We keep hearing the same thing from people with small milling and drilling machines: they want to put holes, flats and arcs at odd angles on small parts, and the dividing gear on sale is too tall for their machines. I'd like us to make a small tilting rotary table with a self-centring chuck, turned by hand. Figure on 1,500 a year. It should be a mid-priced tool, not a throwaway and not toolroom jewellery.

The table should be at least 70 mm across. Lying flat, its face can be no more than 60 mm above the machine, and the whole thing with its chuck no more than 115 mm. Keep it under 4.5 kg. It has to turn all the way round, land within half a degree of any angle, and stay put when you let go. Turning it idle should take less than 20 N of push. It also has to tilt anywhere from flat to upright and lock there; a rough slope scale is enough. Allow for work up to 4 kg, a 150 N side cut at the top of the jaws and 3 N m of twist. The chuck should hold bar from 3 to 30 mm and discs up to 55 mm.

It bolts down with M6 bolts. With the chuck off, people will clamp work with M6 hardware in 8 mm slots. The chuck must also fit our small lathe's nose: M14 x 1, 11 mm long, above a 20 mm register that stands 2.5 mm off a flat shoulder. Expect chips, cutting oil and an owner with an oil can. We turn, mill, grind and cut gears ourselves, and can buy castings in any common metal, forgings, sheet work, mouldings, heat treatment, plating and standard parts.

# The design

**What the cut does to a small, low table**

The jaws' top ends up 103.5 mm above the sole, where the 150 N side cut acts. Cutting loads three things.

- Tilt: the jaws' top is 92 mm from the hinge. The cut gives 150 N x 92 mm = 13.8 N m, 4 kg of work, with its centre at the jaws' top, up to 3.6, and the head (about 30 N at 50 mm) 1.5. The clamp must hold about 19 N m.
- Table seat: the jaws' top is 62.5 mm above the rim that carries the table, so the cut tips it with 9.4 N m.
- Rotation: 3 N m of twist.

**Decisions**

1. **Hinge at the back edge.** A cradle with pivots beside the table keeps the weight central. But the 41 mm half-length of the housing must then swing clear of an 11 mm base plate. With the pivots level with the housing's top, the face stands at least 11 + 41 + 13.5 = 65.5 mm up, over the 60 mm limit; higher pivots would put arms beside the work. A hinge 37 mm behind the table's axis and 19 mm up lets the housing lie on the base: 11 + 30 + 13.5 = 54.5 mm.

2. **Stops far from the hinge.** The front half of the housing's underside stops it flat; a 4 mm land at the top of its back stops it upright. The surfaces between are relieved 0.3 mm. An error of 0.1 mm in hinge height then costs about 0.1 degrees flat and 0.3 upright.

3. **One clamp bolt in a curved slot.** The M6 bolt runs 18.5 mm from the hinge and pinches a 12 mm cheek on the base. At 11 N m it pulls about 11 / (0.22 x 6 mm) = 8.3 kN. Two faces at 0.15 friction hold 2 x 0.15 x 8.3 kN x 18.5 mm = 46 N m, and the housing's face alone 23. Oiled, at 0.1, these fall to 31 and 15. A ring spanner on the plain hexagon sets the slope and locks it for cutting. A short peg for the fingers would give only about 50 N x 14 mm = 0.7 N m and hold 3 N m; someone could take it for the lock, and the head could then swing under the cutter.

4. **A 36-tooth worm wheel.** A plain indexing plate is cheaper but cannot cut arcs. The single-start worm turns the table 10 degrees a turn. Its 4.8 degree lead lies under the 5.7 degree friction angle at 0.1, so the table stays when released. At 3 N m the tooth force is 3 / 0.01806 = 166 N and the tooth stress about 166 / (7 x 1 x 0.37) = 64 MPa, which brass carries: even soft C360 yields only at about 125. With 72 teeth of the same module the centres grow from 24 to 42 mm and put the worm through the housing's side.

5. **An eccentric sleeve sets the mesh.** The worm runs in an iron sleeve whose barrel is 1.25 mm off the worm's axis. Turning it 6 degrees moves the worm 0.13 mm. This absorbs boring and hobbing error without shims. Tooth play of 0.04 and end play of 0.02 mm give 0.06 / 18.06 = 0.19 degrees at the table.

6. **The table rests on its rim.** Two 7 mm bearings need 14 mm, and the boss under the wheel is only 13 mm high. So the table lies on the housing's top out to 40 mm radius, and a retaining screw draws it down through one 6902 bearing with about 350 N. 250 N would do with the table flat, but upright the seat needs about 307. Neither the spindle's end nor its shoulder touches, so the screw can take up wear. A jam screw from above locks it. A 64 mm step in a bored register centres the table.

7. **A lock that does not tip the table.** A brass screw presses radially on the step and the register backs it. With 350 N from the fingers, 2 x 0.1 x 350 x 32 mm = 2.2 N m.

8. **A dial that can be zeroed.** Forty lines make 15 minutes each. A collar nut sets the shaft's end play, and a 30 N wave washer keeps the dial from drifting.

9. **The chuck nose sits on a removable backplate.** A nose on the table itself would stand 13.5 mm proud and spoil it for clamped work. The backplate centres on an 8 mm pilot and is held by four M6 screws in the table's slots.

10. **A scroll chuck turned by bars.** A key chuck adds pinions and bevel teeth. Here a knurled ring with a 4 mm pitch spiral moves three jaws, and two 4.8 mm bars tighten it. The spiral's slope is 2.2 degrees at its inner end, so friction keeps the grip. Lens-shaped jaw teeth let the jaws reverse for discs.

**Making 1,500 a year**

- Base and housing: sand-cast grey iron, then milled and bored. The volume does not repay permanent moulds, and iron gives weight and good sliding faces. Both need draft, and the housing an open gear cavity; its rim, register and bearing seat are bored in one set-up.
- Table and backplate: C45, turned and milled; the table's seats and underside are ground.
- Worm shaft: 42CrMo4, turned, nitrided, journal ground. Wheel: brass, turned and hobbed, with no throat.
- Sleeve: turned from continuous-cast iron bar, bore reamed.
- Clamp bolt: 42CrMo4 hexagon bar, turned, hardened and tempered, nickel plated.
- Dial, collar, handwheel, handle and retaining washer: free-cutting steel, turned. Lock screw: turned brass.
- Tilt scale and pointer: 0.8 mm stainless sheet, laser cut and bent.
- Chuck body: C45, turned and milled. Scroll: 42CrMo4, with a 2.1 mm groove that clears a 2 mm cutter. Jaws: O1 tool steel, milled, hardened and ground.
- Hinge pin, T-nuts and tommy bars: C45 bar.
- Bought: bearing, circlips, oiler, wave washer, washers and screws.

**Assembly, from the gears outward**

1. Press the oiler and bearing into the housing and fit the circlip. Press the wheel on the spindle.
2. Grease, lower the table in, draw it down to about 350 N with the retaining washer and screw, and tighten the jam screw.
3. Wind in the worm shaft, slide the sleeve over it, set the mesh and tighten the flange.
4. Add wave washer, dial and collar; set the end play. Fit handwheel, handle and lock screw.
5. Set the head on the base, push in the hinge pin and tighten its set screw.
6. Fit clamp, scale and pointer.
7. Slide in four T-nuts and bolt down the backplate.
8. Fit scroll and circlip to the chuck body, feed in the jaws in order, and screw the chuck on.

**Check against the brief**

- Table 70 mm or more: met, 80.
- Heights 60 and 115 mm: met lying flat, 54.5 and 103.5; tilting lifts the chuck's edge to about 120 and, upright, the crank's handle to about 160.
- Mass 4.5 kg: met, 3.8.
- Full turn, and tilt from flat to upright: met. The clamp slot runs past both stops, from -4 to 100 degrees, and the scale has a line every 5.
- Within half a degree: to be tested. Lost motion is 0.19 degrees; the wheel's own error comes on top, so approach each angle from one side.
- Stays when released: met at 0.1 friction; use the lock against vibration.
- Idle push under 20 N: to be tested. The rim drags 350 N x 0.1 x 36 mm = 1.26 N m, which through 36:1 at 23% efficiency is 13 N at the 12 mm handle. The wave washer adds about 3, which makes 16 N. Slightly more friction than 0.1 would use up the rest of the 20, and the screw's pull varies.
- Tilt lock under load: met dry with a spanner, which setting the slope takes too: 23 N m against 19. Oiled, it holds only if the washer's face takes its share, which is to be tested; if it doesn't, the clamp needs a thicker bolt, tightened harder, or a larger slot radius.
- 3 N m of twist: met at the gear, which holds it alone; the lock adds about 2.2 N m. The chuck's nose has no lock but its thread, so it must be seated at about 8 N m. Jaw grip is to be tested.
- 150 N cut with 4 kg of work: met lying flat, to be tested upright. Flat, the rim needs 9.4 / 0.04 = 235 N of the 350. Upright, the weights add 2.9 N m and it needs (9.4 + 2.9) / 0.04 = 307. With 250 N the heaviest work would limit a downward cut to about 110 N. More draw-down than 350 N would make the crank heavier. The screw's pull varies, so the push and the upright seat must both be tested at this setting.
- Bar 3 to 30 mm, discs to 55: met, from 0.6 to 36 and, with the jaws reversed, to 65.
- M6 bolts, lathe nose: met, with 8 mm slots in the base, and in the chuck an M14 x 1 thread and a 20 mm recess, 3 mm deep for the 2.5 mm register. The front two bolts are reached only with the housing raised.
- M6 clamping in 8 mm slots: met with the T-nuts supplied. The 4.5 mm of room under the slots' lips is too low for standard ones.
- Chips and oil: to be tested. Only the table's overlap guards the gears, and bright faces need oiling. One ball oiler feeds the worm, gears and rim.
- Mid price: not costed. Castings, machining times and bought parts must be priced at 1,500 a year before release.

design.py (build123d, millimetres) builds the pieces and their assembly, and ends with product, the parts list, where each made piece names the folder of its shop programs. Its other words: bodies: what moves as one, the first standing still; joins: how the copies of a body hold; joints: a tree, each at 0 in the pose drawn; after: joints that move first; holds_by: the pair that keeps a setting, or hand, or load; flexible: thin and springy; stops: copies that meet at the end of a range; couples: gears, screws, belts and cables; order: each copy with the way it comes from, and how far; show: about six seconds of the product at work; comes_out: pulls right out; beside: lies by the product; carries: the load of its use; yearly: how many are made in a year; spec: the ratings, loads, sizes and flows of such a product. Part 1 of 2:

FILE: design.py
"""Tilting rotary table, 80 mm, 36:1, with a 65 mm three-jaw lever chuck."""
from math import acos, asin, cos, degrees, pi, radians, sin, sqrt, tan

from build123d import *


PITCH = {3: 0.5, 4: 0.7, 5: 0.8, 6: 1, 10: 1, 14: 1}  # ISO metric threads
RUN, CLOSE, SLIP = 0.05, 0.03, 0.02  # play of pivots, journals and registers, off the shaft
FLOAT = 0.05  # end play of the scroll
EDGE, BREAK = 0.5, 0.3  # chamfers of turned edges
DRAFT = 1.5
TICK_DEEP = 0.2  # 60 degree vee lines on the round faces
SET_D, SET_L = 3, 4  # ISO 4026 set screws


def polar(r, angle, centre=(0, 0)):
    return centre[0] + r * cos(radians(angle)), centre[1] + r * sin(radians(angle))


# Base and tilt
PLATE_T, PLATE_EDGE_R, PLATE_CORNER_R = 11, 1.5, 12
SIDE = 41  # table axis to the housing's sides and front
CHEEK_BACK = 48
BASE_BACK = 80  # far enough back to stand with the table upright
BASE_LEFT = -SIDE - 0.8
BASE_OUTLINE = [(-25, BASE_BACK), (BASE_LEFT, 61), (BASE_LEFT, -19.7), (-19, -42.5), (18, -42.5), (51, -33), (51, BASE_BACK)]
HINGE_Y, HINGE_Z, PIN_D = 37, 19, 9
CHEEK_T, CHEEK_R = 12, 27.5
CHEEK_X = -SIDE - CHEEK_T
LUG_X, LUG_T, LUG_R = SIDE + 0.3, 7.5, 9  # second hinge eye
ARC_R, ARC_W, ARC_ENDS = 18.5, 7, (-4, 100)  # clamp slot
FRONT_MOUNTS = [(-24, 0), (24, 0)]  # bolt slots under the housing
MOUNTS = FRONT_MOUNTS + [(-14, BASE_BACK - 2), (14, BASE_BACK - 2)]  # the open pair is in reach with the table flat
MOUNT_W, MOUNT_TRAVEL, MOUNT_SEAT_W = 8, 16, 16  # for M6 bolts with washers
MOUNT_SEAT_DEEP, MOUNT_POCKET = 4, 4.5  # head room in the base and in the housing
PIN_END = LUG_X + LUG_T - BREAK
PIN_L = PIN_END - CHEEK_X - BREAK
PIN_GROOVE_D, PIN_GROOVE_W, PIN_GROOVE_X = 7, 5, 30  # takes the set screw
HEX_AF, HEX_H, CLAMP_L, CENTRE_D = 13, 12.5, 23, 4  # a ring spanner sets the tilt and, at 11 N m, locks it for cutting
HEX_ROUND, HEX_EDGE = HEX_AF + 2.2, 1.2
CLAMP_WASHER = (6.4, 18, 1.6)
STUD_L, STUD_LEAD, RELIEF_D, RELIEF_W = 7, 0.6, 3.8, 1.5  # M5 stud of the handle
SHEET_T, SMALL_HOLE = 0.8, 3.4
SCALE_W, SCALE_TOP, SCALE_FOOT, SCALE_ARC = 11, 11, 16, 90 - DRAFT
SCALE_SCREWS = (7, 10.5)  # from the arc's ends, along the top leg and the foot
SCALE_TICKS = [(a, 4.5 if a % 10 else 6.5) for a in range(0, 91, 5)]  # angle and length
POINTER_AT, POINTER_W, POINTER_H, POINTER_BEND, POINTER_GAP, POINTER_LAND = (-1.5, 17.5), 9, 4.5, 0.8, 0.6, 0.5
POINTER_LEG = HINGE_Y - POINTER_AT[0] - CHEEK_R - POINTER_GAP - POINTER_BEND - 2 * SHEET_T
POINTER_TIP = [HINGE_Z - POINTER_AT[1] + side * POINTER_LAND / 2 for side in (1, -1)]
SMALL_THREAD, CLAMP_THREAD, FLANGE_THREAD = 5, 11, 7.5  # tapped depths

# Housing
TOP = 41
HEEL = HINGE_Z - PLATE_T  # hinge to the underside and to the back: the stops at 0 and 90 degrees
HEEL_R = 10
HEEL_RELIEF, HEEL_LAND = 0.3, 4  # only the underside's front half and a land at the top of the back meet the base
LOCK_FACE, LOCK_ANGLE, LOCK_Z = 41.5, 225, 37
PAD, PAD_ANGLE, PAD_END = 43, 18, (53.5, -13)
CAVITY_D, CAVITY_FLOOR, CAVITY_R, BOSS_D, BOSS_TOP = 60, 20, 3, 37, 24
STEP_D, STEP_FLOOR = 64, 34  # H7, bored with rim and bearing seat; the table's step runs in it and backs the lock
BEARING_D, BEARING_OD, BEARING_W, BEARING_Z = 15, 28, 7, 13.5  # ISO 15 size 6902-2RS, sealed, on j5 and in H7
LIP_D, LIP_TOP = 24, BEARING_Z - 0.1  # under the outer ring
BORE_CLIP_T, BORE_CLIP_GROOVE, BORE_CLIP_SLOT = 1.2, 29.4, 1.3  # DIN 472 28 x 1.2, over the outer ring
BORE_CLIP_TOP = BEARING_Z + BEARING_W + BORE_CLIP_T
# One flush oiler feeds the barrel's groove, and from there the worm's journal, the gear room and a groove in the rim
OILER_D, OILER_L, OIL_D, OIL_Y, OIL_Z = 6, 6, 2.5, -18.5, 34
OIL_R, OIL_DEEP, OIL_FROM, OIL_ARC = 36, 0.6, LOCK_ANGLE + 20, 320
OIL_X = sqrt(OIL_R**2 - OIL_Y**2)
INDEX_ANGLE, INDEX_R = -25, (41, 46)
LOCK_HEAD_D, LOCK_HEAD_L, LOCK_L, LOCK_SLOT = 10, 10.5, 17.5, (1, 1.5)
LOCK_DOG_D, LOCK_DOG_L = 3.5, 1.5  # its whole face bears on the table's step

# Worm gear, packed with grease; the brass wheel has helical teeth without a throat, and the hard worm beds them in
MODULE, TEETH, PRESSURE, BACKLASH, WORM_PD = 1, 36, 20, 0.04, 12
HELIX = degrees(asin(MODULE / WORM_PD))
LEAD = pi * MODULE / cos(radians(HELIX))
WHEEL_PD = TEETH * LEAD / pi
CENTRES = (WHEEL_PD + WORM_PD) / 2
WORM_Z, WORM_D, WORM_ROOT = 28, WORM_PD + 2 * MODULE, WORM_PD - 2.5 * MODULE
WORM_GAP = LEAD / 2 - 2.5 * MODULE * tan(radians(PRESSURE))  # width of the groove's floor
WHEEL_W, WHEEL_HUB_D, WHEEL_BORE, WHEEL_GRIP = 7, 26, 18, 0.05

# Drive; lengths run outward along the worm from the table's axis
WORM_FROM, WORM_TO, WORM_EDGE, NECK_D, NECK_TO, SHOULDER = -8, 8, 1.5, 9.2, 13, 16
JOURNAL_D, STUB_D, FLAT_DEEP, FLAT_L = 10, 8, 0.7, 8
BARREL_D, ECCENTRIC = 17, 1.25  # fitted in H7, below the worm's axis: turning the sleeve sets the mesh
OIL_AT, OIL_W, OIL_GROOVE_D = 28.5, 5, 16  # round the barrel
FLANGE_D, FLANGE_H, FLANGE_T, FLANGE_SCREWS = 38, 20, 6, 28
FLANGE_SLOT_W, FLANGE_SLOT_L = 4.5, 7  # 6 degrees each way move the worm 0.13
DIAL_D, DIAL_L, DIAL_MARKS, DIAL_TICKS, DIAL_SCREW = 19, 10.5, 40, (4.5, 2.5), 7
SLEEVE_END, END_PLAY = PAD + 12.5, 0.02  # the collar is an M10 x 1 nut, which sets the end play
WAVE_BORE, WAVE_D, WAVE_T, WAVE_H = 10.2, 16, 0.2, 0.8  # 1.23 high when free; its 30 N keep the dial where it is set
WAVE_ROOM, WAVE_AT = WAVE_D + 0.4, SLEEVE_END + END_PLAY - WAVE_H  # thrust passes outside it, on the sleeve's face
DIAL_AT = SLEEVE_END + END_PLAY
COLLAR_D, COLLAR_L, COLLAR_RIM, COLLAR_SCREW, COLLAR_AT = 17, 6.5, 1, 3.5, DIAL_AT + DIAL_L
SHAFT_RELIEF, JOURNAL_RELIEF = (8.5, COLLAR_AT - 2, COLLAR_AT), (9.4, SHOULDER, SHOULDER + 2)  # for thread and grinding wheel
HAND_D, HAND_T, HAND_EDGE, HAND_HUB_D, HAND_HUB_L = 35, 7, 1, 15, 12.5
HAND_AT, HAND_SCREW, HAND_SCREW_L = COLLAR_AT + COLLAR_L + 0.3, 7, 5
SHAFT_END = HAND_AT + HAND_HUB_L + HAND_T - 0.5
HANDLE_D, HANDLE_L, HANDLE_R = 8, 20.5, 12

# Table and backplate
TABLE_D, TABLE_TOP = 80, 54.5
STEP_Z = 35.5  # just over the worm's sleeve
TABLE_TICKS = (3.4, 2)
TEE_W, TEE_LIP, TEE_ROOM, TEE_DEEP, TEE_FROM = 8, 5, 13, 9.5, 13
RINGS, RING_DEEP = (15, 20, 25, 30, 35), 0.3
PILOT_D, PILOT_L, PILOT_HOLE = 8, 6, 10  # 8 H7
# The table lies on the housing's rim. The retaining screw draws it down through the bearing with about 350 N, and is locked by
# the jam screw; neither the spindle's end nor its shoulder touches, so wear can be taken up
SPINDLE_END, SPINDLE_SHOULDER, SPINDLE_THREAD, KEEPER_SCREW_L, JAM_L = BEARING_Z + 1.5, BOSS_TOP, 14.5, 12, 5
KEEPER_D, KEEPER_T, KEEPER_HOLE, KEEPER_SINK = LIP_D - 0.5, 2.2, 5.5, 11.2  # it covers the bearing; for ISO 10642 M5
KEEPER_LAND, KEEPER_SPIGOT = (19, 0.3), (BEARING_D - 0.2, 1)  # on and in the inner ring
KEEPER_Z = BEARING_Z - KEEPER_T
BACK_T, BACK_EDGE, BACK_SEAT = 9.5, 1, (6.6, 10.5, 6.2)
BOLT_R = 19  # four holes for this table
SPARE_R, SPARE_ANGLE = 30, 222  # three holes for tables with three slots
NOSE_D, NOSE_L, NOSE_RELIEF = 14, 11, (12.5, 2)  # M14 x 1 chuck nose
REGISTER_D, REGISTER_L, REGISTER_DEEP = 20, 2.5, 3  # centres the chuck in its H7 recess
NOSE_Z = BACK_T + REGISTER_L
BACK_BAR_ANGLE = 45  # a tommy bar holds the backplate while the other seats the chuck at 8 N m
NUT_W, NUT_T, NUT_CORNER, NUT_NECK, NUT_H = 12, 3, 0.5, 7.7, 6.5

# Chuck; heights run from its seat on the backplate
CHUCK_D, CHUCK_H, SKIRT_Z, SKIRT_BORE = 65, 28, 12.5, 60
HUB_D, THRUST_D, CHUCK_BORE = 28, 30.4, 18
WAY_W, WAY_FLOOR, TONGUE_GAP, TONGUE = 10, 15.3, 6, (21, 24)
BAR_D, BAR_SINK, BAR_DEEP, BAR_Z, BAR_ANGLE = 5, 6, 8, 21.5, 60
TOMMY_D, TOMMY_L, TOMMY_X = 4.8, 80, (60, 67)
RING_Z = 4.7
RING_T = SKIRT_Z - FLOAT - RING_Z
CLIP_T, CLIP_GROOVE, CLIP_SLOT = 1.5, 26.6, 1.6  # DIN 471 28 x 1.5
CLIP_Z = RING_Z - FLOAT - CLIP_T
SCROLL_PITCH, SCROLL_START, SCROLL_TURNS, RIB_W, RIB_H = 4, 16.7, 3, 1.9, 2.1
SCROLL_D, SCROLL_BORE = SKIRT_BORE - 0.4, THRUST_D + 0.4
JAW_ROOT = WAY_FLOOR + RIB_H + 0.2
JAW_STEPS = [(29.5, 29.5), (19, 34.5), (10.5, 39.5)]  # reach and height
JAW_ANGLES = (120, 0, -120)  # jaws 1, 2 and 3, in the order in which the spiral's end takes them in
JAW_NOSE, JAW_LAND, JAW_PLAY, JAW_GROOVE, JAW_TRAVEL = 0.3, 1, 0.06, TONGUE_GAP - 0.4, 18
TOOTH_W, TOOTH_H, TOOTH_R, TOOTH_END, JAW_TEETH, TEETH_FROM = 1.95, 2.1, 12, 0.3, 6, 5  # lens-shaped, so the jaws reverse

TABLE_TURN, CHUCK_TURN, SCROLL_TURN, CRANK_TURN, CLAMP_TURN, LOCK_TURN = -6, 204, -14, 53, -35, -20
LOOSE_NUTS, LOOSE_Y = [(-36, 15.5), (-14.5, 12.5), (7, 14)], -71  # x, and height under the screw's head

UP = (Align.CENTER, Align.CENTER, Align.MIN)
CUT = Mode.SUBTRACT
HOUSING_OUTLINE = [
    (-SIDE, HINGE_Y + HEEL), (-SIDE, SIDE - LOCK_FACE * sqrt(2)), (SIDE - LOCK_FACE * sqrt(2), -SIDE),
    ((PAD - SIDE * cos(radians(PAD_ANGLE))) / sin(radians(PAD_ANGLE)), -SIDE),
    (PAD_END[0], (PAD_END[0] * sin(radians(PAD_ANGLE)) - PAD) / cos(radians(PAD_ANGLE))),
    PAD_END, (SIDE, PAD_END[1] + 4.5), (SIDE, HINGE_Y + HEEL)]
DRIVE = Plane((*polar(CENTRES, PAD_ANGLE), WORM_Z), polar(1, PAD_ANGLE), polar(1, PAD_ANGLE - 90))
LOCK = Plane((0, 0, LOCK_Z), polar(1, LOCK_ANGLE + 90), polar(1, LOCK_ANGLE))
HINGE = Plane((-SIDE, HINGE_Y, HINGE_Z), (0, -1, 0), (-1, 0, 0))  # on the housing's left side; x to the front, y up
POINTER = HINGE.location * Pos(HINGE_Y - POINTER_AT[0], POINTER_AT[1] - HINGE_Z)
SCALE_SEATS = [Location(Plane(spot, z_dir=polar(1, way))) for spot, way in (
    ((-SCALE_SCREWS[0], CHEEK_R), 90), (polar(SCALE_SCREWS[1], DRAFT - 90, polar(CHEEK_R, DRAFT)), DRAFT))]
SCALE = HINGE.offset(CHEEK_T - SCALE_W / 2).location
PIN_SCREW = Plane((PIN_GROOVE_X, HINGE_Y + HEEL, HINGE_Z), z_dir=(0, 1, 0))
OILER = Plane((PAD_END[0], OIL_Y, OIL_Z), z_dir=(1, 0, 0))


def rod(d, z0, z1, mode=Mode.ADD):
    with Locations((0, 0, z0)):
        Cylinder(d / 2, z1 - z0, align=UP, mode=mode)


def groove(d, z0, z1):
    rod(2 * d, z0, z1, CUT)
    rod(d, z0, z1)


def drilled(d, z0, z1, point=140):
    rod(d, z0, z1, CUT)
    with Locations((0, 0, z0)):
        Cone(0, d / 2, d / 2 / tan(radians(point / 2)), align=(Align.CENTER, Align.CENTER, Align.MAX), mode=CUT)


def tapped(d, depth):
    """A blind thread down from z = 0, with its core hole three pitches deeper."""
    rod(d, -depth, 0, CUT)
    rod(d - PITCH[d], -depth - 3 * PITCH[d], 0, CUT)


def rims(builder, *circles):
    """The round edges about the z axis, by diameter and height."""
    return [e for e in builder.edges().filter_by(GeomType.CIRCLE)
            if any(abs(2 * e.radius - d) + (e.arc_center - Vector(0, 0, z)).length < 1e-3 for d, z in circles)]


def radial(r, angle, z):
    return Plane((*polar(r, angle), z), (0, 0, 1), polar(1, angle))


def ticks(d, count, z, length, start=0):
    with BuildSketch(Plane.XY.offset(z)) as marks, PolarLocations(d / 2, count, start):
        RegularPolygon(TICK_DEEP, 3, rotation=180)
    extrude(marks.sketch, length, mode=CUT)


def bar_holes(*places):
    with Locations(*places):
        CounterSinkHole(BAR_D / 2, BAR_SINK / 2, BAR_DEEP, 90)


def cheek_outline(below=0, stock=0):
    """In the hinge's plane, with the draft on its front and back."""
    lean, sole, r = tan(radians(DRAFT)), -HINGE_Z - below, CHEEK_R + stock
    front, back = r / cos(radians(DRAFT)), HINGE_Y - CHEEK_BACK
    with BuildSketch() as outline:
        Polygon((back - below * lean, sole), (front - sole * lean, sole), (front - r * lean, r), (back + (HINGE_Z + r) * lean, r), align=None)
        fillet(outline.vertices().group_by(Axis.Y)[-1].sort_by(Axis.X)[-1], r)
    return outline.sketch


def lug_outline():
    with BuildSketch() as outline:
        Circle(LUG_R)
        Polygon((-LUG_R - 0.5, -HEEL - 2), (LUG_R + 0.5, -HEEL - 2), polar(LUG_R, 3), polar(LUG_R, 177), align=None)
    return outline.sketch


def base_plate(below=0):
    with BuildPart() as plate:
        with BuildSketch(Plane.XY.offset(-below)) as sole:
            Polygon(*BASE_OUTLINE, align=None)
            fillet([v for v in sole.vertices() if v.Y < 0 and v.X < SIDE], PLATE_CORNER_R)
            fillet([v for v in sole.vertices() if v.X > SIDE or v.Y > 0], 3)
        extrude(amount=below + PLATE_T, taper=DRAFT)
        fillet(plate.edges().group_by(Axis.Z)[-1], PLATE_EDGE_R)
    return plate.part


def make_base():
    with BuildPart() as base:
        add(base_plate())
        with BuildSketch(HINGE):
            add(cheek_outline())
            SlotArc(Edge.make_circle(ARC_R, start_angle=ARC_ENDS[0], end_angle=ARC_ENDS[1]), ARC_W, mode=CUT)
        extrude(amount=CHEEK_T)
        with BuildSketch(HINGE.offset(-SIDE - LUG_X)):
            add(lug_outline())
        extrude(amount=-LUG_T)
        with Locations(HINGE):
            Hole(PIN_D / 2)
        with Locations(*[SCALE * seat for seat in SCALE_SEATS]):
            tapped(3, SMALL_THREAD)
        for width, deep in (MOUNT_W, PLATE_T), (MOUNT_SEAT_W, MOUNT_SEAT_DEEP):
            with BuildSketch(Plane.XY.offset(PLATE_T)), Locations(*MOUNTS):
                SlotCenterToCenter(MOUNT_TRAVEL, width, rotation=90)
            extrude(amount=-deep, mode=CUT)
    return base.part


def housing_outline():
    with BuildSketch() as outline:
        Polygon(*HOUSING_OUTLINE, align=None)
        fillet(outline.vertices().sort_by_distance(HOUSING_OUTLINE[6])[0], 9)
    return outline.sketch


def gear_cavity(above=0, stock=0):
    """The cast room round the bearing boss."""
    lean, high = tan(radians(2 * DRAFT)), TOP + above
    with BuildPart() as room:
        with BuildSketch(Plane.XZ) as section:
            Polygon((0, BOSS_TOP + stock), (BOSS_D / 2 - stock * lean, BOSS_TOP + stock),
                    (BOSS_D / 2 + (BOSS_TOP - CAVITY_FLOOR) * lean, CAVITY_FLOOR),
                    (CAVITY_D / 2 - (TOP - CAVITY_FLOOR) * lean, CAVITY_FLOOR),
                    (CAVITY_D / 2 + above * lean, high), (0, high), align=None)
            fillet(section.vertices().group_by(Axis.Y)[0], CAVITY_R)
        revolve(axis=Axis.Z)
    return room.part


def make_housing():
    with BuildPart() as housing:
        with BuildSketch(Plane.XY.offset(PLATE_T)):
            add(housing_outline())
        extrude(amount=TOP - PLATE_T)
        fillet(housing.edges().group_by(Axis.Y)[-1].sort_by(Axis.Z)[0], HEEL_R)
        with BuildSketch(Plane.YZ), Locations((HINGE_Y + HEEL, PLATE_T)):
            Rectangle(HINGE_Y + HEEL, HEEL_RELIEF, align=(Align.MAX, Align.MIN))
            Rectangle(HEEL_RELIEF, TOP - PLATE_T - HEEL_LAND, align=(Align.MAX, Align.MIN))
        extrude(amount=SIDE, both=True, mode=CUT)
        add(gear_cavity(), mode=CUT)
        rod(STEP_D, STEP_FLOOR, TOP, CUT)
        rod(BEARING_OD, LIP_TOP, BOSS_TOP, CUT)
        rod(LIP_D, PLATE_T, LIP_TOP, CUT)
        rod(BORE_CLIP_GROOVE, BORE_CLIP_TOP - BORE_CLIP_SLOT, BORE_CLIP_TOP, CUT)
        chamfer(rims(housing, (STEP_D, TOP), (BEARING_OD, BOSS_TOP)), EDGE)
        with BuildSketch(Plane.XY.offset(PLATE_T)), Locations(*FRONT_MOUNTS):
            SlotCenterToCenter(MOUNT_TRAVEL, MOUNT_SEAT_W, rotation=90)
        extrude(amount=MOUNT_POCKET, mode=CUT)
        with Locations(HINGE):
            Hole(PIN_D / 2)
            with Locations((ARC_R, 0)):
                tapped(6, CLAMP_THREAD)
        with Locations(POINTER):
            tapped(3, SMALL_THREAD)
        with Locations(PIN_SCREW):
            rod(SET_D, -HEEL, 0, CUT)
        with Locations(LOCK):
            rod(5, STEP_D / 2 - 1, LOCK_FACE, CUT)
        with Locations(DRIVE):
            with Locations((0, -ECCENTRIC)):
                rod(BARREL_D, WORM_FROM - 1, PAD, CUT)
            with Locations((-FLANGE_SCREWS / 2, 0, PAD), (FLANGE_SCREWS / 2, 0, PAD)):
                tapped(4, FLANGE_THREAD)
        with Locations(OILER):
            drilled(OILER_D, -OILER_L - 1, 0, 118)
            rod(OIL_D, OIL_X - PAD_END[0], 0, CUT)
        with Locations((OIL_X, OIL_Y)):
            rod(OIL_D, OIL_Z, TOP, CUT)
        with BuildSketch(Plane.XZ.rotated((0, 0, OIL_FROM))), Locations((OIL_R, TOP)):
            RegularPolygon(OIL_DEEP, 4)
        revolve(axis=Axis.Z, revolution_arc=OIL_ARC, mode=CUT)
        with BuildSketch(radial(INDEX_R[0], INDEX_ANGLE, TOP)):
            RegularPolygon(RING_DEEP, 4)
        extrude(amount=INDEX_R[1] - INDEX_R[0], mode=CUT)
    return housing.part


def make_hinge_pin():
    middle = PIN_END - PIN_GROOVE_X
    with BuildPart() as pin:
        rod(PIN_D - RUN, 0, PIN_L)
        chamfer(pin.edges().filter_by(GeomType.CIRCLE), EDGE)
        groove(PIN_GROOVE_D, middle - PIN_GROOVE_W / 2, middle + PIN_GROOVE_W / 2)
    return pin.part


def make_clamp_bolt():
    with BuildPart() as bolt:
        rod(HEX_ROUND, 0, HEX_H)
        chamfer(bolt.edges().filter_by(GeomType.CIRCLE), HEX_EDGE)
        with BuildSketch():
            RegularPolygon(HEX_AF / 2, 6, major_radius=False)
        extrude(amount=HEX_H, mode=Mode.INTERSECT)
        rod(6, -CLAMP_L, 0)
        chamfer(rims(bolt, (6, -CLAMP_L)), STUD_LEAD)
        with Locations((0, 0, HEX_H - CENTRE_D / 2)):
            Cone(0, CENTRE_D / 2, CENTRE_D / 2, align=UP, mode=CUT)
    return bolt.part


def peg(d, length):
    """A round-ended grip on an M5 stud."""
    with BuildPart() as grip:
        rod(d, 0, length)
        fillet(rims(grip, (d, length)), d / 4)
        rod(5, -STUD_L, 0)
        chamfer(rims(grip, (5, -STUD_L)), STUD_LEAD)
        groove(RELIEF_D, -RELIEF_W, 0)
    return grip.part


def make_handle():
    return peg(HANDLE_D, HANDLE_L)


def make_tilt_scale():
    middle = CHEEK_R + SHEET_T / 2
    with BuildPart() as strip:
        with BuildSketch():
            with BuildLine():
                arc = CenterArc((0, 0), middle, DRAFT, SCALE_ARC)
                PolarLine(arc @ 0, SCALE_FOOT, DRAFT - 90)
                PolarLine(arc @ 1, SCALE_TOP, 180)
            trace(line_width=SHEET_T)
        extrude(amount=SCALE_W / 2, both=True)
        with Locations(*SCALE_SEATS):
            rod(SMALL_HOLE, -1, 2, CUT)
        for angle, length in SCALE_TICKS:
            with Locations(radial(CHEEK_R + SHEET_T - 0.3, angle, -SCALE_W / 2)):
                Box(length, 0.2, 1, align=(Align.MIN, Align.CENTER, Align.MIN), mode=CUT)
    return strip.part


def make_pointer():
    outer = POINTER_BEND + SHEET_T
    with BuildPart() as pointer:
        with BuildSketch():
            Circle(POINTER_W / 2)
            Rectangle(POINTER_LEG, POINTER_W, align=(Align.MAX, Align.CENTER))
            Circle(SMALL_HOLE / 2, mode=CUT)
        extrude(amount=SHEET_T)
        revolve(pointer.faces().sort_by(Axis.X)[0], Axis((-POINTER_LEG, 0, outer), (0, 1, 0)), 90)
        with BuildSketch(Plane.YZ.offset(-POINTER_LEG - outer)):
            Polygon((-POINTER_W / 2, outer), (POINTER_W / 2, outer), *[(y, POINTER_H) for y in POINTER_TIP], align=None)
        extrude(amount=SHEET_T)
    return pointer.part


def make_lock_screw():
    with BuildPart() as screw:
        rod(LOCK_HEAD_D, LOCK_L, LOCK_L + LOCK_HEAD_L)  # knurled on the lathe, drawn plain
        rod(5, LOCK_DOG_L, LOCK_L)
        rod(LOCK_DOG_D, 0, LOCK_DOG_L)
        chamfer(rims(screw, (5, LOCK_DOG_L), (LOCK_HEAD_D, LOCK_L), (LOCK_HEAD_D, LOCK_L + LOCK_HEAD_L)), EDGE)
        chamfer(rims(screw, (LOCK_DOG_D, 0)), BREAK)
        with Locations((0, 0, LOCK_L + LOCK_HEAD_L - LOCK_SLOT[1])):
            Box(LOCK_HEAD_D, *LOCK_SLOT, align=UP, mode=CUT)
    return screw.part


def make_table():
    with BuildPart() as table:
        rod(TABLE_D, TOP, TABLE_TOP)
        rod(STEP_D - CLOSE, STEP_Z, TOP)
        rod(WHEEL_BORE + WHEEL_GRIP, SPINDLE_SHOULDER, STEP_Z)
        rod(BEARING_D, SPINDLE_END, SPINDLE_SHOULDER)
        chamfer(rims(table, (TABLE_D, TABLE_TOP), (BEARING_D, SPINDLE_END), (WHEEL_BORE + WHEEL_GRIP, SPINDLE_SHOULDER)), BREAK)
        drilled(PILOT_D, TABLE_TOP - PILOT_HOLE, TABLE_TOP)
        rod(KEEPER_HOLE, SPINDLE_END + SPINDLE_THREAD, TABLE_TOP, CUT)
        Hole(5 / 2)
        with BuildSketch(Plane.XZ), Locations(*[(r, TABLE_TOP) for r in RINGS]):
            RegularPolygon(RING_DEEP, 4)
        revolve(axis=Axis.Z, mode=CUT)
        for width, high in (TEE_W, TEE_DEEP), (TEE_ROOM, TEE_DEEP - TEE_LIP):
            with BuildSketch(Plane.XY.offset(TABLE_TOP - TEE_DEEP)), PolarLocations(TABLE_D / 2, 4):
                SlotCenterToCenter(TABLE_D - 2 * TEE_FROM, width)
            extrude(amount=high, mode=CUT)
        ticks(TABLE_D, 36, TOP, TABLE_TICKS[0])
        ticks(TABLE_D, 72, TOP, TABLE_TICKS[1])
    return table.part


def make_worm_wheel():
    pressure = acos(1 / sqrt(1 + (tan(radians(PRESSURE)) / cos(radians(HELIX))) ** 2))
    pitch, base = WHEEL_PD / 2, WHEEL_PD / 2 * cos(pressure)
    root, twist = pitch - 1.25 * MODULE, degrees(WHEEL_W * tan(radians(HELIX)) / pitch)

    def flank(r, side):
        roll = acos(min(base / r, 1))
        return polar(r, side * degrees((LEAD / 2 - BACKLASH) / WHEEL_PD + tan(pressure) - pressure - tan(roll) + roll))

    with BuildSketch() as tooth:
        with BuildLine():
            left, right = (Spline([flank(root + k * 2.25 * MODULE / 5, side) for k in range(6)]) for side in (1, -1))
            ThreePointArc(left @ 1, (pitch + MODULE, 0), right @ 1)
            Polyline(left @ 0, (root - 1, 0), right @ 0)
        make_face()
    with BuildSketch() as section:
        Circle(root)
        with PolarLocations(0, TEETH, -twist / 2):
            add(tooth.sketch)
    with BuildPart() as wheel:
        add(Solid.extrude_linear_with_rotation(section.face().moved(Pos(Z=-WHEEL_W / 2)), (0, 0, 0), (0, 0, WHEEL_W), twist))
        rod(WHEEL_HUB_D, WHEEL_W / 2, STEP_Z - WORM_Z)
        Hole(WHEEL_BORE / 2)
        chamfer(rims(wheel, (WHEEL_BORE, STEP_Z - WORM_Z)), EDGE)
    return wheel.part


def make_retaining_washer():
    with BuildPart() as washer:
        rod(KEEPER_D, KEEPER_LAND[1] - KEEPER_T, 0)
        rod(KEEPER_LAND[0], -KEEPER_T, 0)
        rod(KEEPER_SPIGOT[0], -KEEPER_T - KEEPER_SPIGOT[1], 0)
        CounterSinkHole(KEEPER_HOLE / 2, KEEPER_SINK / 2, counter_sink_angle=90)
    return washer.part


def make_worm_shaft():
    flare = (WORM_D + 0.2 - WORM_ROOT) / 2 * tan(radians(PRESSURE))
    with BuildSketch(Plane.XZ) as gap:
        Polygon((WORM_ROOT / 2, -WORM_GAP / 2), (WORM_D / 2 + 0.1, -WORM_GAP / 2 - flare),
                (WORM_D / 2 + 0.1, WORM_GAP / 2 + flare), (WORM_ROOT / 2, WORM_GAP / 2), align=None)
    turn = Solid.sweep(gap.sketch.face(), Wire([Edge.make_helix(LEAD, LEAD, WORM_PD / 2)]), is_frenet=True)
    with BuildPart() as shaft:
        rod(WORM_D, WORM_FROM, WORM_TO)
        chamfer(shaft.edges().filter_by(GeomType.CIRCLE).sort_by(Axis.Z)[0], WORM_EDGE)
        for k in range(-3, 3):
            add(turn.moved(Pos(Z=k * LEAD)), mode=CUT)
        rod(NECK_D, WORM_TO, NECK_TO)
        rod(WORM_D, NECK_TO, SHOULDER)
        rod(JOURNAL_D - CLOSE, SHOULDER, COLLAR_AT)
        rod(JOURNAL_D, COLLAR_AT, HAND_AT)
        groove(*SHAFT_RELIEF)
        groove(*JOURNAL_RELIEF)
        rod(STUB_D - RUN, HAND_AT, SHAFT_END)
        chamfer(rims(shaft, (JOURNAL_D, HAND_AT), (STUB_D - RUN, SHAFT_END)), STUD_LEAD)
        with Locations(radial(STUB_D / 2 - FLAT_DEEP, 0, HAND_AT + HAND_SCREW)):
            Box(FLAT_L, STUB_D, 1, align=UP, mode=CUT)
    return shaft.part


def make_worm_sleeve():
    with BuildPart() as sleeve:
        with BuildSketch(Plane.XY.offset(PAD)):
            Circle(FLANGE_D / 2)
            Rectangle(FLANGE_D + 1, FLANGE_H, mode=Mode.INTERSECT)
            with GridLocations(FLANGE_SCREWS, 0, 2, 1):
                SlotOverall(FLANGE_SLOT_L, FLANGE_SLOT_W, rotation=90, mode=CUT)
        extrude(amount=FLANGE_T)
        with BuildPart(Plane.XY.shift_origin((0, -ECCENTRIC, 0))) as barrel:
            rod(BARREL_D - SLIP, SHOULDER, PAD)
            chamfer(barrel.edges().sort_by(Axis.Z)[0], EDGE)
            groove(OIL_GROOVE_D, OIL_AT - OIL_W / 2, OIL_AT + OIL_W / 2)
        rod(DIAL_D, PAD + FLANGE_T, SLEEVE_END)
        Hole(JOURNAL_D / 2)
        rod(WAVE_ROOM, WAVE_AT, SLEEVE_END, CUT)
        with Locations(radial(0, 90, OIL_AT)):
            rod(OIL_D, 0, BARREL_D, CUT)
        ticks(DIAL_D, 1, SLEEVE_END - DIAL_TICKS[0], DIAL_TICKS[0], 90)
    return sleeve.part


def make_dial():
    with BuildPart() as dial:
        rod(DIAL_D, 0, DIAL_L)
        chamfer(rims(dial, (DIAL_D, DIAL_L)), BREAK)
        Hole(JOURNAL_D / 2)
        with Locations(radial(0, -90, DIAL_SCREW)):
            rod(SET_D, 0, DIAL_D, CUT)
        ticks(DIAL_D, 10, 0, DIAL_TICKS[0])
        ticks(DIAL_D, DIAL_MARKS, 0, DIAL_TICKS[1])
    return dial.part


def make_collar():
    with BuildPart() as collar:
        rod(DIAL_D, 0, COLLAR_RIM)
        rod(COLLAR_D, COLLAR_RIM, COLLAR_L)
        chamfer(rims(collar, (COLLAR_D, COLLAR_L)), EDGE)
        Hole(JOURNAL_D / 2)
        with Locations(radial(0, -90, COLLAR_SCREW)):
            rod(SET_D, 0, COLLAR_D, CUT)
    return collar.part


def make_handwheel():
    with BuildPart() as wheel:
        rod(HAND_D, HAND_HUB_L, HAND_HUB_L + HAND_T)  # knurled on the lathe, drawn plain
        fillet(wheel.edges().filter_by(GeomType.CIRCLE), HAND_EDGE)
        rod(HAND_HUB_D, 0, HAND_HUB_L)
        chamfer(rims(wheel, (HAND_HUB_D, 0)), EDGE)
        Hole(STUB_D / 2)
        with Locations((0, HANDLE_R)):
            rod(5, HAND_HUB_L, HAND_HUB_L + HAND_T, CUT)
        with Locations(radial(0, 0, HAND_SCREW)):
            rod(SET_D, 0, HAND_HUB_D, CUT)
    return wheel.part


BACK_HOLES = [polar(BOLT_R, 90 * k) for k in range(4)] + [polar(SPARE_R, SPARE_ANGLE + 120 * k) for k in range(3)]


def make_backplate():
    hole, seat, deep = BACK_SEAT
    with BuildPart() as plate:
        rod(TABLE_D, 0, BACK_T)
        rod(PILOT_D - SLIP, -PILOT_L, 0)
        rod(REGISTER_D - SLIP, BACK_T, NOSE_Z)
        rod(NOSE_D, NOSE_Z, NOSE_Z + NOSE_L)
        chamfer(rims(plate, (TABLE_D, BACK_T), (NOSE_D, NOSE_Z + NOSE_L)), BACK_EDGE)
        chamfer(rims(plate, (TABLE_D, 0), (PILOT_D - SLIP, -PILOT_L), (REGISTER_D - SLIP, NOSE_Z)), BREAK)
        groove(NOSE_RELIEF[0], NOSE_Z, NOSE_Z + NOSE_RELIEF[1])
        bar_holes(radial(TABLE_D / 2, BACK_BAR_ANGLE, BACK_T / 2))
        with Locations(*BACK_HOLES):
            rod(hole, 0, BACK_T, CUT)
            rod(seat, BACK_T - deep, BACK_T, CUT)
    return plate.part


def make_t_nut():
    with BuildPart() as nut:
        with BuildSketch():
            RectangleRounded(NUT_W, NUT_W, NUT_CORNER)
        extrude(amount=NUT_T)
        rod(NUT_NECK, NUT_T, NUT_H)
        Hole(6 / 2)
    return nut.part


def make_chuck_body():
    with BuildPart() as body:
        rod(CHUCK_D, SKIRT_Z, CHUCK_H)
        rod(SKIRT_BORE, SKIRT_Z, JAW_ROOT, CUT)
        rod(THRUST_D, SKIRT_Z, JAW_ROOT)
        rod(HUB_D - RUN, 0, SKIRT_Z)
        chamfer(rims(body, (CHUCK_D, CHUCK_H), (HUB_D - RUN, 0)), EDGE)
        groove(CLIP_GROOVE, CLIP_Z, CLIP_Z + CLIP_SLOT)
        Hole(NOSE_D / 2)
        rod(REGISTER_D, 0, REGISTER_DEEP, CUT)
        chamfer(rims(body, (REGISTER_D, 0)), EDGE)
        rod(CHUCK_BORE, SKIRT_Z, CHUCK_H, CUT)
        for width, z0, z1 in (WAY_W, WAY_FLOOR, TONGUE[0]), (TONGUE_GAP, *TONGUE), (WAY_W, TONGUE[1], CHUCK_H):
            with Locations((0, 0, z0)), PolarLocations(0, 3):
                Box(CHUCK_D, width, z1 - z0, align=(Align.MIN, Align.CENTER, Align.MIN), mode=CUT)
        bar_holes(radial(CHUCK_D / 2, BAR_ANGLE, BAR_Z))
    return body.part


def spiral(shift=0, first=0, last=6 * SCROLL_TURNS):
    """The rib's middle line, shifted outward, as clockwise 60 degree arcs about the corners of a hexagon: centre, radius, start angle."""
    side = SCROLL_PITCH / 6
    return [(polar(side, -60 * k - 120), SCROLL_START + shift + side * (k + 0.5), -60 * k) for k in range(first, last)]


def make_scroll():
    """It shuts the jaws clockwise, which also tightens the chuck on its nose."""
    with BuildPart() as scroll:
        rod(CHUCK_D, RING_Z, RING_Z + RING_T)  # knurled on the lathe, drawn plain
        chamfer(scroll.edges().filter_by(GeomType.CIRCLE), EDGE)
        rod(SCROLL_D, RING_Z, WAY_FLOOR)
        Hole(HUB_D / 2)
        rod(SCROLL_BORE, RING_Z + RING_T, WAY_FLOOR, CUT)
        chamfer(rims(scroll, (HUB_D, RING_Z + RING_T)), BREAK)
        with BuildSketch(Plane.XY.offset(WAY_FLOOR)):
            with BuildLine():
                inner, outer = ([CenterArc(*arc, -60) for arc in spiral(side * RIB_W / 2)] for side in (-1, 1))
                TangentArc(inner[0] @ 0, outer[0] @ 0, tangent=-(inner[0] % 0))
                TangentArc(inner[-1] @ 1, outer[-1] @ 1, tangent=inner[-1] % 1)
            make_face()
        extrude(amount=RIB_H)
        bar_holes(*[radial(CHUCK_D / 2, 120 * k, RING_Z + RING_T / 2) for k in range(3)])
    return scroll.part


def jaw_teeth(number):
    """Where the teeth of jaw 1, 2 or 3 stand when the chuck is shut."""
    stagger = (0.5 + (SCROLL_TURN - JAW_ANGLES[number - 1]) / 360) * SCROLL_PITCH
    first = TEETH_FROM + (SCROLL_START + stagger - TEETH_FROM) % SCROLL_PITCH
    return [first + k * SCROLL_PITCH for k in range(JAW_TEETH)]


def jaw_outline(reach, stock=0):
    half, nose = (WAY_W - JAW_PLAY) / 2 + stock, JAW_NOSE - stock
    flank, end = nose + (half - JAW_LAND / 2) * tan(pi / 6), sqrt(reach**2 - half**2)
    with BuildSketch() as outline:
        with BuildLine():
            Polyline((end, half), (flank, half), (nose, JAW_LAND / 2), (nose, -JAW_LAND / 2), (flank, -half), (end, -half))
            ThreePointArc((end, -half), (reach, 0), (end, half))
        make_face()
    return outline.sketch


def tooth_outline():
    with BuildSketch() as lens:
        with Locations((TOOTH_W / 2 - TOOTH_R, 0)):
            Circle(TOOTH_R)
        with Locations((TOOTH_R - TOOTH_W / 2, 0)):
            Circle(TOOTH_R, mode=Mode.INTERSECT)
        fillet([v for v in lens.vertices() if abs(v.Y) > 1], TOOTH_END)
    return lens.sketch


def make_jaw(number):
    """Turned end for end, with jaws 1 and 3 exchanged, the steps grip work of 28 to 65 across."""
    with BuildPart() as jaw:
        for reach, height in JAW_STEPS:
            with BuildSketch(Plane.XY.offset(JAW_ROOT)):
                add(jaw_outline(reach))
            extrude(amount=height - JAW_ROOT)
        chamfer(jaw.edges().group_by(Axis.Z)[-1], BREAK)
        with Locations((0, 0, TONGUE[0] - JAW_PLAY / 2)), GridLocations(0, JAW_GROOVE + WAY_W, 1, 2):
            Box(CHUCK_D, WAY_W, TONGUE[1] - TONGUE[0] + JAW_PLAY, align=UP, mode=CUT)
        with BuildSketch(Plane.XY.offset(JAW_ROOT)), Locations(*[(x, 0) for x in jaw_teeth(number)]):
            add(tooth_outline())
        extrude(amount=-TOOTH_H)
    return jaw.part


def make_tommy_bar():
    with BuildPart() as bar:
        rod(TOMMY_D, 0, TOMMY_L)
        chamfer(bar.edges().filter_by(GeomType.CIRCLE), EDGE)
    return bar.part


# Bought parts
def make_screw(d, length, head_d, head_h, key):
    """ISO 4762."""
    with BuildPart() as screw:
        rod(head_d, 0, head_h)
        chamfer(rims(screw, (head_d, head_h)), d / 10)
        rod(d, -length, 0)
        with BuildSketch(Plane.XY.offset(head_h)):
            RegularPolygon(key / 2, 6, major_radius=False)
        extrude(amount=-0.55 * head_h, mode=CUT)
    return screw.part


def make_pan_screw():
    """ISO 7045 M3 x 5."""
    with BuildPart() as screw:
        rod(5.6, 0, 2.4)
        fillet(rims(screw, (5.6, 2.4)), 1.3)
        rod(3, -5, 0)
        with Locations((0, 0, 2.4)), PolarLocations(0, 2, angular_range=180):
            Box(3, 0.7, 2.6, mode=CUT)
    return screw.part


def make_sunk_screw():
    """ISO 10642 M5 x 12."""
    with BuildPart() as screw:
        rod(5, -KEEPER_SCREW_L, 0)
        with Locations((0, 0, -3.1)):
            Cone(2.5, 5.6, 3.1, align=UP)
        with BuildSketch():
            RegularPolygon(1.5, 6, major_radius=False)
        extrude(amount=-2.2, mode=CUT)
    return screw.part


def make_set_screw(d, length):
    """ISO 4026."""
    with BuildPart() as screw:
        rod(d, -length, 0)
        chamfer(rims(screw, (d, -length)), 0.12 * d)
        with BuildSketch():
            RegularPolygon(d / 4, 6, major_radius=False)
        extrude(amount=-0.39 * length, mode=CUT)
    return screw.part


def make_oiler():
    """DIN 3410 F; its ball lies flush with the face."""
    with BuildPart() as oiler:
        rod(OILER_D, -OILER_L, 0)
        chamfer(rims(oiler, (OILER_D, -OILER_L)), EDGE)
        rod(OIL_D, -OILER_L, 0, CUT)
        with Locations((0, 0, -OILER_D / 4)):
            Sphere(OILER_D / 4)
    return oiler.part


def make_wave_washer():
    wave = (WAVE_H - WAVE_T) / 2
    inner, outer = (Edge.make_spline([(*polar(d / 2, a), wave + wave * cos(radians(3 * a))) for a in range(0, 360, 10)], periodic=True)
                    for d in (WAVE_BORE, WAVE_D))
    with BuildPart() as washer:
        extrude(Face.make_surface_from_curves(inner, outer), WAVE_T, (0, 0, 1))
    return washer.part


def make_ring(bore, d, width):
    with BuildPart() as ring:
        rod(d, 0, width)
        Hole(bore / 2)
    return ring.part


def make_circlip():
    """DIN 471 28 x 1.5."""
    inner = CLIP_GROOVE / 2
    with BuildPart() as clip:
        with BuildSketch():
            with Locations((0, 0.64)):
                Circle(inner + 2.56)
            Rectangle(12.2, 2 * inner, align=(Align.CENTER, Align.MAX))
            Circle(inner + 4.7, mode=Mode.INTERSECT)
            Circle(inner, mode=CUT)
            Rectangle(4.2, 2 * inner, align=(Align.CENTER, Align.MAX), mode=CUT)
            with Locations((-4.1, -15.5), (4.1, -15.5)):
                Circle(1, mode=CUT)
        extrude(amount=CLIP_T)
    return clip.part


def make_bearing_circlip():
    """DIN 472 28 x 1.2."""
    outer = BORE_CLIP_GROOVE / 2
    with BuildPart() as clip:
        with BuildSketch():
            Circle(outer)
            with Locations((0, -0.58)):
                Circle(outer - 2.32, mode=CUT)
            Rectangle(13.4, outer, align=(Align.CENTER, Align.MAX))
            Circle(outer, mode=Mode.INTERSECT)
            Circle(outer - 4.8, mode=CUT)
            Rectangle(5.4, outer, align=(Align.CENTER, Align.MAX), mode=CUT)
            with Locations((-4.7, -10.9), (4.7, -10.9)):
                Circle(1, mode=CUT)
        extrude(amount=BORE_CLIP_T)
    return clip.part

# Places
TABLE = Rot(Z=TABLE_TURN)
CHUCK = Pos(Z=TABLE_TOP + BACK_T) * Rot(Z=CHUCK_TURN)
CRANK = DRIVE.location * Rot(Z=CRANK_TURN)
CLAMP = HINGE.location * Pos(ARC_R, 0, CHEEK_T + CLAMP_WASHER[2]) * Rot(Z=CLAMP_TURN)
WHEEL_TURN = PAD_ANGLE - (180 - CRANK_TURN) / TEETH  # a tooth stands in the worm's groove
NUTS = [TABLE * Rot(Z=90 * k) * Pos(BOLT_R, 0, TABLE_TOP - TEE_LIP - NUT_T) for k in range(4)]
BOLTS = [TABLE * Pos(*spot, TABLE_TOP + BACK_T - BACK_SEAT[2]) for spot in BACK_HOLES[:4]]
SMALL_SEATS = [SCALE * seat * Pos(Z=SHEET_T) for seat in SCALE_SEATS] + [POINTER * Pos(Z=SHEET_T)]
RING_SCREWS = [CRANK * radial(d / 2 + SET_L, -90, z).location
               for d, z in ((JOURNAL_D - CLOSE, DIAL_AT + DIAL_SCREW), (JOURNAL_D, COLLAR_AT + COLLAR_SCREW))]
HAND_SCREW_SEAT = CRANK * radial(STUB_D / 2 - FLAT_DEEP + HAND_SCREW_L, 0, HAND_AT + HAND_SCREW).location

if __name__ == "__main__":
    t_nut, bolt, flange_screw = make_t_nut(), make_screw(6, 12, 10, 6, 5), make_screw(4, 12, 7, 4, 3)
    pan_screw, small_washer, set_screw = make_pan_screw(), make_ring(3.2, 7, 0.5), make_set_screw(SET_D, SET_L)
    assembly = Compound(children=[
        Location() * make_base(),  # Base-1
        Location() * make_housing(),  # Housing-1
        OILER.location * make_oiler(),  # Oiler-1
        HINGE.offset(-SIDE - PIN_END).location * make_hinge_pin(),  # Hinge pin-1
        PIN_SCREW.offset(PIN_GROOVE_D / 2 + SET_L - HEEL).location * set_screw,  # Pin set screw-1
        HINGE.location * Pos(ARC_R, 0, CHEEK_T) * make_ring(*CLAMP_WASHER),  # Clamp washer-1
        CLAMP * make_clamp_bolt(),  # Clamp bolt-1
        SCALE * make_tilt_scale(),  # Tilt scale-1
        POINTER * make_pointer(),  # Pointer-1
        *[seat * small_washer for seat in SMALL_SEATS],  # Small washer
        *[seat * Pos(Z=0.5) * pan_screw for seat in SMALL_SEATS],  # Pan screw
        LOCK.offset((STEP_D - CLOSE) / 2).location * Rot(Z=LOCK_TURN) * make_lock_screw(),  # Lock screw-1
        Pos(Z=BEARING_Z) * make_ring(19.7, BEARING_OD, BEARING_W),  # Bearing outer ring-1
        Pos(Z=BEARING_Z) * make_ring(BEARING_D, 19.2, BEARING_W),  # Bearing inner ring-1
        Pos(Z=BEARING_Z + BEARING_W) * make_bearing_circlip(),  # Bearing circlip-1
        TABLE * make_table(),  # Table-1
        Pos(Z=WORM_Z) * Rot(Z=WHEEL_TURN) * make_worm_wheel(),  # Worm wheel-1
        Pos(Z=KEEPER_Z) * Rot(X=180) * make_retaining_washer(),  # Retaining washer-1
        Pos(Z=KEEPER_Z) * Rot(X=180) * make_sunk_screw(),  # Retaining screw-1
        Pos(Z=KEEPER_Z + KEEPER_SCREW_L + JAM_L) * make_set_screw(5, JAM_L),  # Jam screw-1
        DRIVE.location * make_worm_sleeve(),  # Worm sleeve-1
        *[DRIVE.location * Pos(side * FLANGE_SCREWS / 2, 0, PAD + FLANGE_T) * flange_screw for side in (-1, 1)],  # Flange screw
        CRANK * make_worm_shaft(),  # Worm shaft-1
        CRANK * Pos(Z=WAVE_AT) * make_wave_washer(),  # Wave washer-1
        CRANK * Pos(Z=DIAL_AT) * make_dial(),  # Dial-1
        CRANK * Pos(Z=COLLAR_AT) * make_collar(),  # Collar-1
        *[seat * set_screw for seat in RING_SCREWS],  # Ring set screw
        CRANK * Pos(Z=HAND_AT) * make_handwheel(),  # Handwheel-1
        HAND_SCREW_SEAT * make_set_screw(SET_D, HAND_SCREW_L),  # Wheel set screw-1
        CRANK * Pos(0, HANDLE_R, HAND_AT + HAND_HUB_L + HAND_T) * make_handle(),  # Handle-1
        TABLE * Pos(Z=TABLE_TOP) * make_backplate(),  # Backplate-1
        *[seat * t_nut for seat in NUTS + [Pos(x, LOOSE_Y) for x, _ in LOOSE_NUTS]],  # T-nut
        *[seat * bolt for seat in BOLTS + [Pos(x, LOOSE_Y, z) for x, z in LOOSE_NUTS]],  # T-nut screw
        CHUCK * make_chuck_body(),  # Chuck body-1
        CHUCK * Rot(Z=SCROLL_TURN) * make_scroll(),  # Scroll-1
        CHUCK * Pos(Z=CLIP_Z) * make_circlip(),  # Circlip-1
        CHUCK * Rot(Z=JAW_ANGLES[0]) * make_jaw(1),  # Jaw A-1
        CHUCK * Rot(Z=JAW_ANGLES[1]) * make_jaw(2),  # Jaw B-1
        CHUCK * Rot(Z=JAW_ANGLES[2]) * make_jaw(3),  # Jaw C-1
        *[Pos(x, 0, TOMMY_D / 2) * Rot(X=-90) * make_tommy_bar() for x in TOMMY_X],  # Tommy bar
    ])


def made(folder, material, finish, *threads):
    return {"folder": folder, "material": material, "finish": finish, **({"threads": list(threads)} if threads else {})}


def thread(male, d, z0, z1, place=Plane.XY):
    start, end = (list(place.offset(z).origin) for z in (z0, z1))
    return {"male": male, "d": d, "pitch": PITCH[d], "from": start, "to": end}


def copies(name, *numbers):
    return [f"{name}-{k}" for k in numbers]


def put(names, way, travel, **more):
    return {"put": names.split(", ") if isinstance(names, str) else names, "from": list(way), "travel": travel, **more}


def outward(place):
    return list(Plane(place).z_dir)


FREE_CUTTING, BLACK = "free-cutting steel 11SMnPb30", "blackened steel"
BRIGHT = "polished steel"  # fine-turned or ground and oiled, not buffed
ABOVE, BELOW, LEFT, OUT = (0, 0, 1), (0, 0, -1), (-1, 0, 0), list(DRIVE.z_dir)
JAWS = {name: (*polar(1, CHUCK_TURN + angle), 0) for name, angle in zip(("Jaw A", "Jaw B", "Jaw C"), JAW_ANGLES)}
STUD = thread(True, 5, -STUD_L, -RELIEF_W)
JAW_TOP = CHUCK.position.Z + JAW_STEPS[-1][1]
SCROLL_RANGE = 360 * JAW_TRAVEL / SCROLL_PITCH

product = {
    "name": "Tilting rotary table with three-jaw chuck",
    "yearly": 1500,
    "pieces": {
        # On both castings the seats and fits are masked, and the housing's top, front and drive faces stay bright
        "Base": made("base", "cast iron", "black paint"),
        "Housing": made("housing", "cast iron", "black paint", thread(False, 5, STEP_D / 2, LOCK_FACE, LOCK),
                        thread(False, 6, -CLAMP_THREAD, 0, Plane(HINGE.location * Pos(ARC_R, 0)))),
        "Hinge pin": made("hinge_pin", "steel C45", BRIGHT),
        "Clamp bolt": made("clamp_bolt", "alloy steel 42CrMo4", "nickel", thread(True, 6, -CLAMP_L, -10)),
        "Tilt scale": made("tilt_scale", "stainless steel 304", "stainless steel"),
        "Pointer": made("pointer", "stainless steel 304", "stainless steel"),
        "Lock screw": made("lock_screw", "brass C360", "brass", thread(True, 5, LOCK_DOG_L, LOCK_L - 2)),
        "Table": made("table", "steel C45", BRIGHT),
        "Worm wheel": made("worm_wheel", "brass C360", "brass"),
        "Retaining washer": made("retaining_washer", FREE_CUTTING, BLACK),
        "Worm sleeve": made("worm_sleeve", "cast iron", BRIGHT),  # from continuous-cast bar
        "Worm shaft": made("worm_shaft", "alloy steel 42CrMo4", BRIGHT, thread(True, JOURNAL_D, COLLAR_AT, HAND_AT)),  # nitrided
        "Dial": made("dial", FREE_CUTTING, "nickel"),
        "Collar": made("collar", FREE_CUTTING, BLACK, thread(False, JOURNAL_D, 0, COLLAR_L)),
        "Handwheel": made("handwheel", FREE_CUTTING, BLACK, thread(False, 5, 0, HAND_T, Plane((0, HANDLE_R, HAND_HUB_L)))),
        "Handle": made("handle", FREE_CUTTING, BLACK, STUD),
        "Backplate": made("backplate", "steel C45", BRIGHT, thread(True, NOSE_D, NOSE_Z + NOSE_RELIEF[1], NOSE_Z + NOSE_L)),
        "T-nut": made("t_nut", "steel C45", BLACK),
        "Chuck body": made("chuck_body", "steel C45", BRIGHT, thread(False, NOSE_D, REGISTER_DEEP, SKIRT_Z)),
        "Scroll": made("scroll", "alloy steel 42CrMo4", BLACK),
        **{name: made(name.lower().replace(" ", "_"), "tool steel O1", BLACK) for name in JAWS},
        "Tommy bar": made("tommy_bar", "steel C45", BLACK),
        "Bearing outer ring": {"bought": "BEARING 6902"},  # ordered as 2RS
        "Bearing inner ring": {"bought": "BEARING 6902"},
        "Retaining screw": {"bought": "ISO10642 M5x12", "finish": BLACK},
        "Flange screw": {"bought": "ISO4762 M4x12", "finish": BLACK},
        "T-nut screw": {"bought": "ISO4762 M6x12", "finish": BLACK},
        "Pan screw": {"bought": "ISO7045 M3x5"},
        "Small washer": {"bought": "ISO7089 M3"},
        "Pin set screw": {"bought": "ISO4026 M3x4", "finish": BLACK},
        "Wheel set screw": {"bought": "ISO4026 M3x5", "finish": BLACK},
        "Ring set screw": {"bought": "ISO4026 M3x4", "material": "brass", "finish": "brass"},  # marks neither journal nor thread
        "Jam screw": {"bought": "ISO4026 M5x5", "finish": BLACK},
        "Oiler": {"bought": "press-in ball oiler DIN 3410 F 6 x 6", "material": "brass", "finish": "brass", "grams": 1},
        "Wave washer": {"bought": "wave spring washer 10 x 16 x 0.2, for 10 mm shaft, 30 N", "material": "spring steel",
                        "finish": "bright steel", "grams": 0.19, "flexible": True},
        "Bearing circlip": {"bought": "bore circlip DIN 472 28 x 1.2, groove 29.4 x 1.3", "material": "spring steel",
                            "finish": BLACK, "grams": 1.8},
        "Clamp washer": {"bought": "large washer ISO7093 M6, 18 x 1.6", "material": "steel", "finish": BLACK, "grams": 2.8},
        "Circlip": {"bought": "shaft circlip DIN 471 28 x 1.5, groove 26.6 x 1.6", "material": "spring steel",
                    "finish": BLACK, "grams": 2.7, "flexible": True},
    },
    "bodies": {
        "base": ["Base-1"],
        "housing": ["Housing-1", "Hinge pin-1", "Pin set screw-1", "Pointer-1", "Small washer-3", "Pan screw-3",
                    "Oiler-1", "Bearing outer ring-1", "Bearing circlip-1", "Worm sleeve-1", *copies("Flange screw", 1, 2)],
        "clamp": ["Clamp bolt-1", "Clamp washer-1"],  # the washer is loose on the bolt
        "lock": ["Lock screw-1"],
        # With its set screw slack, the dial turns on the shaft to be zeroed
        "worm": ["Worm shaft-1", "Wave washer-1", "Dial-1", "Collar-1", "Handwheel-1", "Handle-1", "Wheel set screw-1",
                 *copies("Ring set screw", 1, 2)],
        "table": ["Table-1", "Worm wheel-1", "Bearing inner ring-1", "Retaining washer-1", "Retaining screw-1", "Jam screw-1", "Backplate-1",
                  *copies("T-nut", 1, 2, 3, 4), *copies("T-nut screw", 1, 2, 3, 4), "Chuck body-1", "Circlip-1"],
        "scroll": ["Scroll-1"],
        **{name: [f"{name}-1"] for name in JAWS},
    },
    "joins": [["Worm wheel-1", "Table-1", "press"], ["Bearing outer ring-1", "Housing-1", "press"],
              ["Bearing inner ring-1", "Table-1", "press"], ["Circlip-1", "Chuck body-1", "snap"],
              ["Bearing circlip-1", "Housing-1", "snap"], ["Oiler-1", "Housing-1", "press"],
              ["Handle-1", "Handwheel-1", "glue"]],  # thread-locking compound
    "joints": [
        {"name": "tilt", "type": "hinge", "on": "base", "moves": "housing", "at": list(HINGE.origin), "axis": LEFT,
         "range": [0, 90], "after": {"clamp": 90}, "holds_by": ["Clamp washer-1", "Base-1"]},
        {"name": "clamp", "type": "screw", "on": "housing", "moves": "clamp", "at": list(CLAMP.position), "axis": LEFT,
         "pitch": PITCH[6], "range": [0, 10 * 360], "comes_out": True},
        {"name": "lock", "type": "screw", "on": "housing", "moves": "lock", "at": list(LOCK.offset(LOCK_FACE).origin),
         "axis": list(LOCK.z_dir), "pitch": PITCH[5], "range": [0, 12 * 360], "comes_out": True},
        {"name": "crank", "type": "hinge", "on": "housing", "moves": "worm", "at": list(DRIVE.offset(PAD).origin), "axis": OUT,
         "after": {"lock": 180}, "holds_by": ["Wave washer-1", "Worm sleeve-1"]},
        {"name": "table", "type": "hinge", "on": "housing", "moves": "table", "at": [0, 0, TOP], "axis": ABOVE,
         "after": {"lock": 180}, "holds_by": ["Lock screw-1", "Table-1"]},
        {"name": "scroll", "type": "hinge", "on": "table", "moves": "scroll", "at": list(CHUCK.position), "axis": ABOVE,
         "range": [0, SCROLL_RANGE]},  # while all jaws grip; further turns wind them out
        *[{"name": name, "type": "slide", "on": "table", "moves": name, "at": [0, 0, CHUCK.position.Z + TONGUE[0]], "axis": way,
           "range": [0, JAW_TRAVEL], "comes_out": True} for name, way in JAWS.items()],
    ],
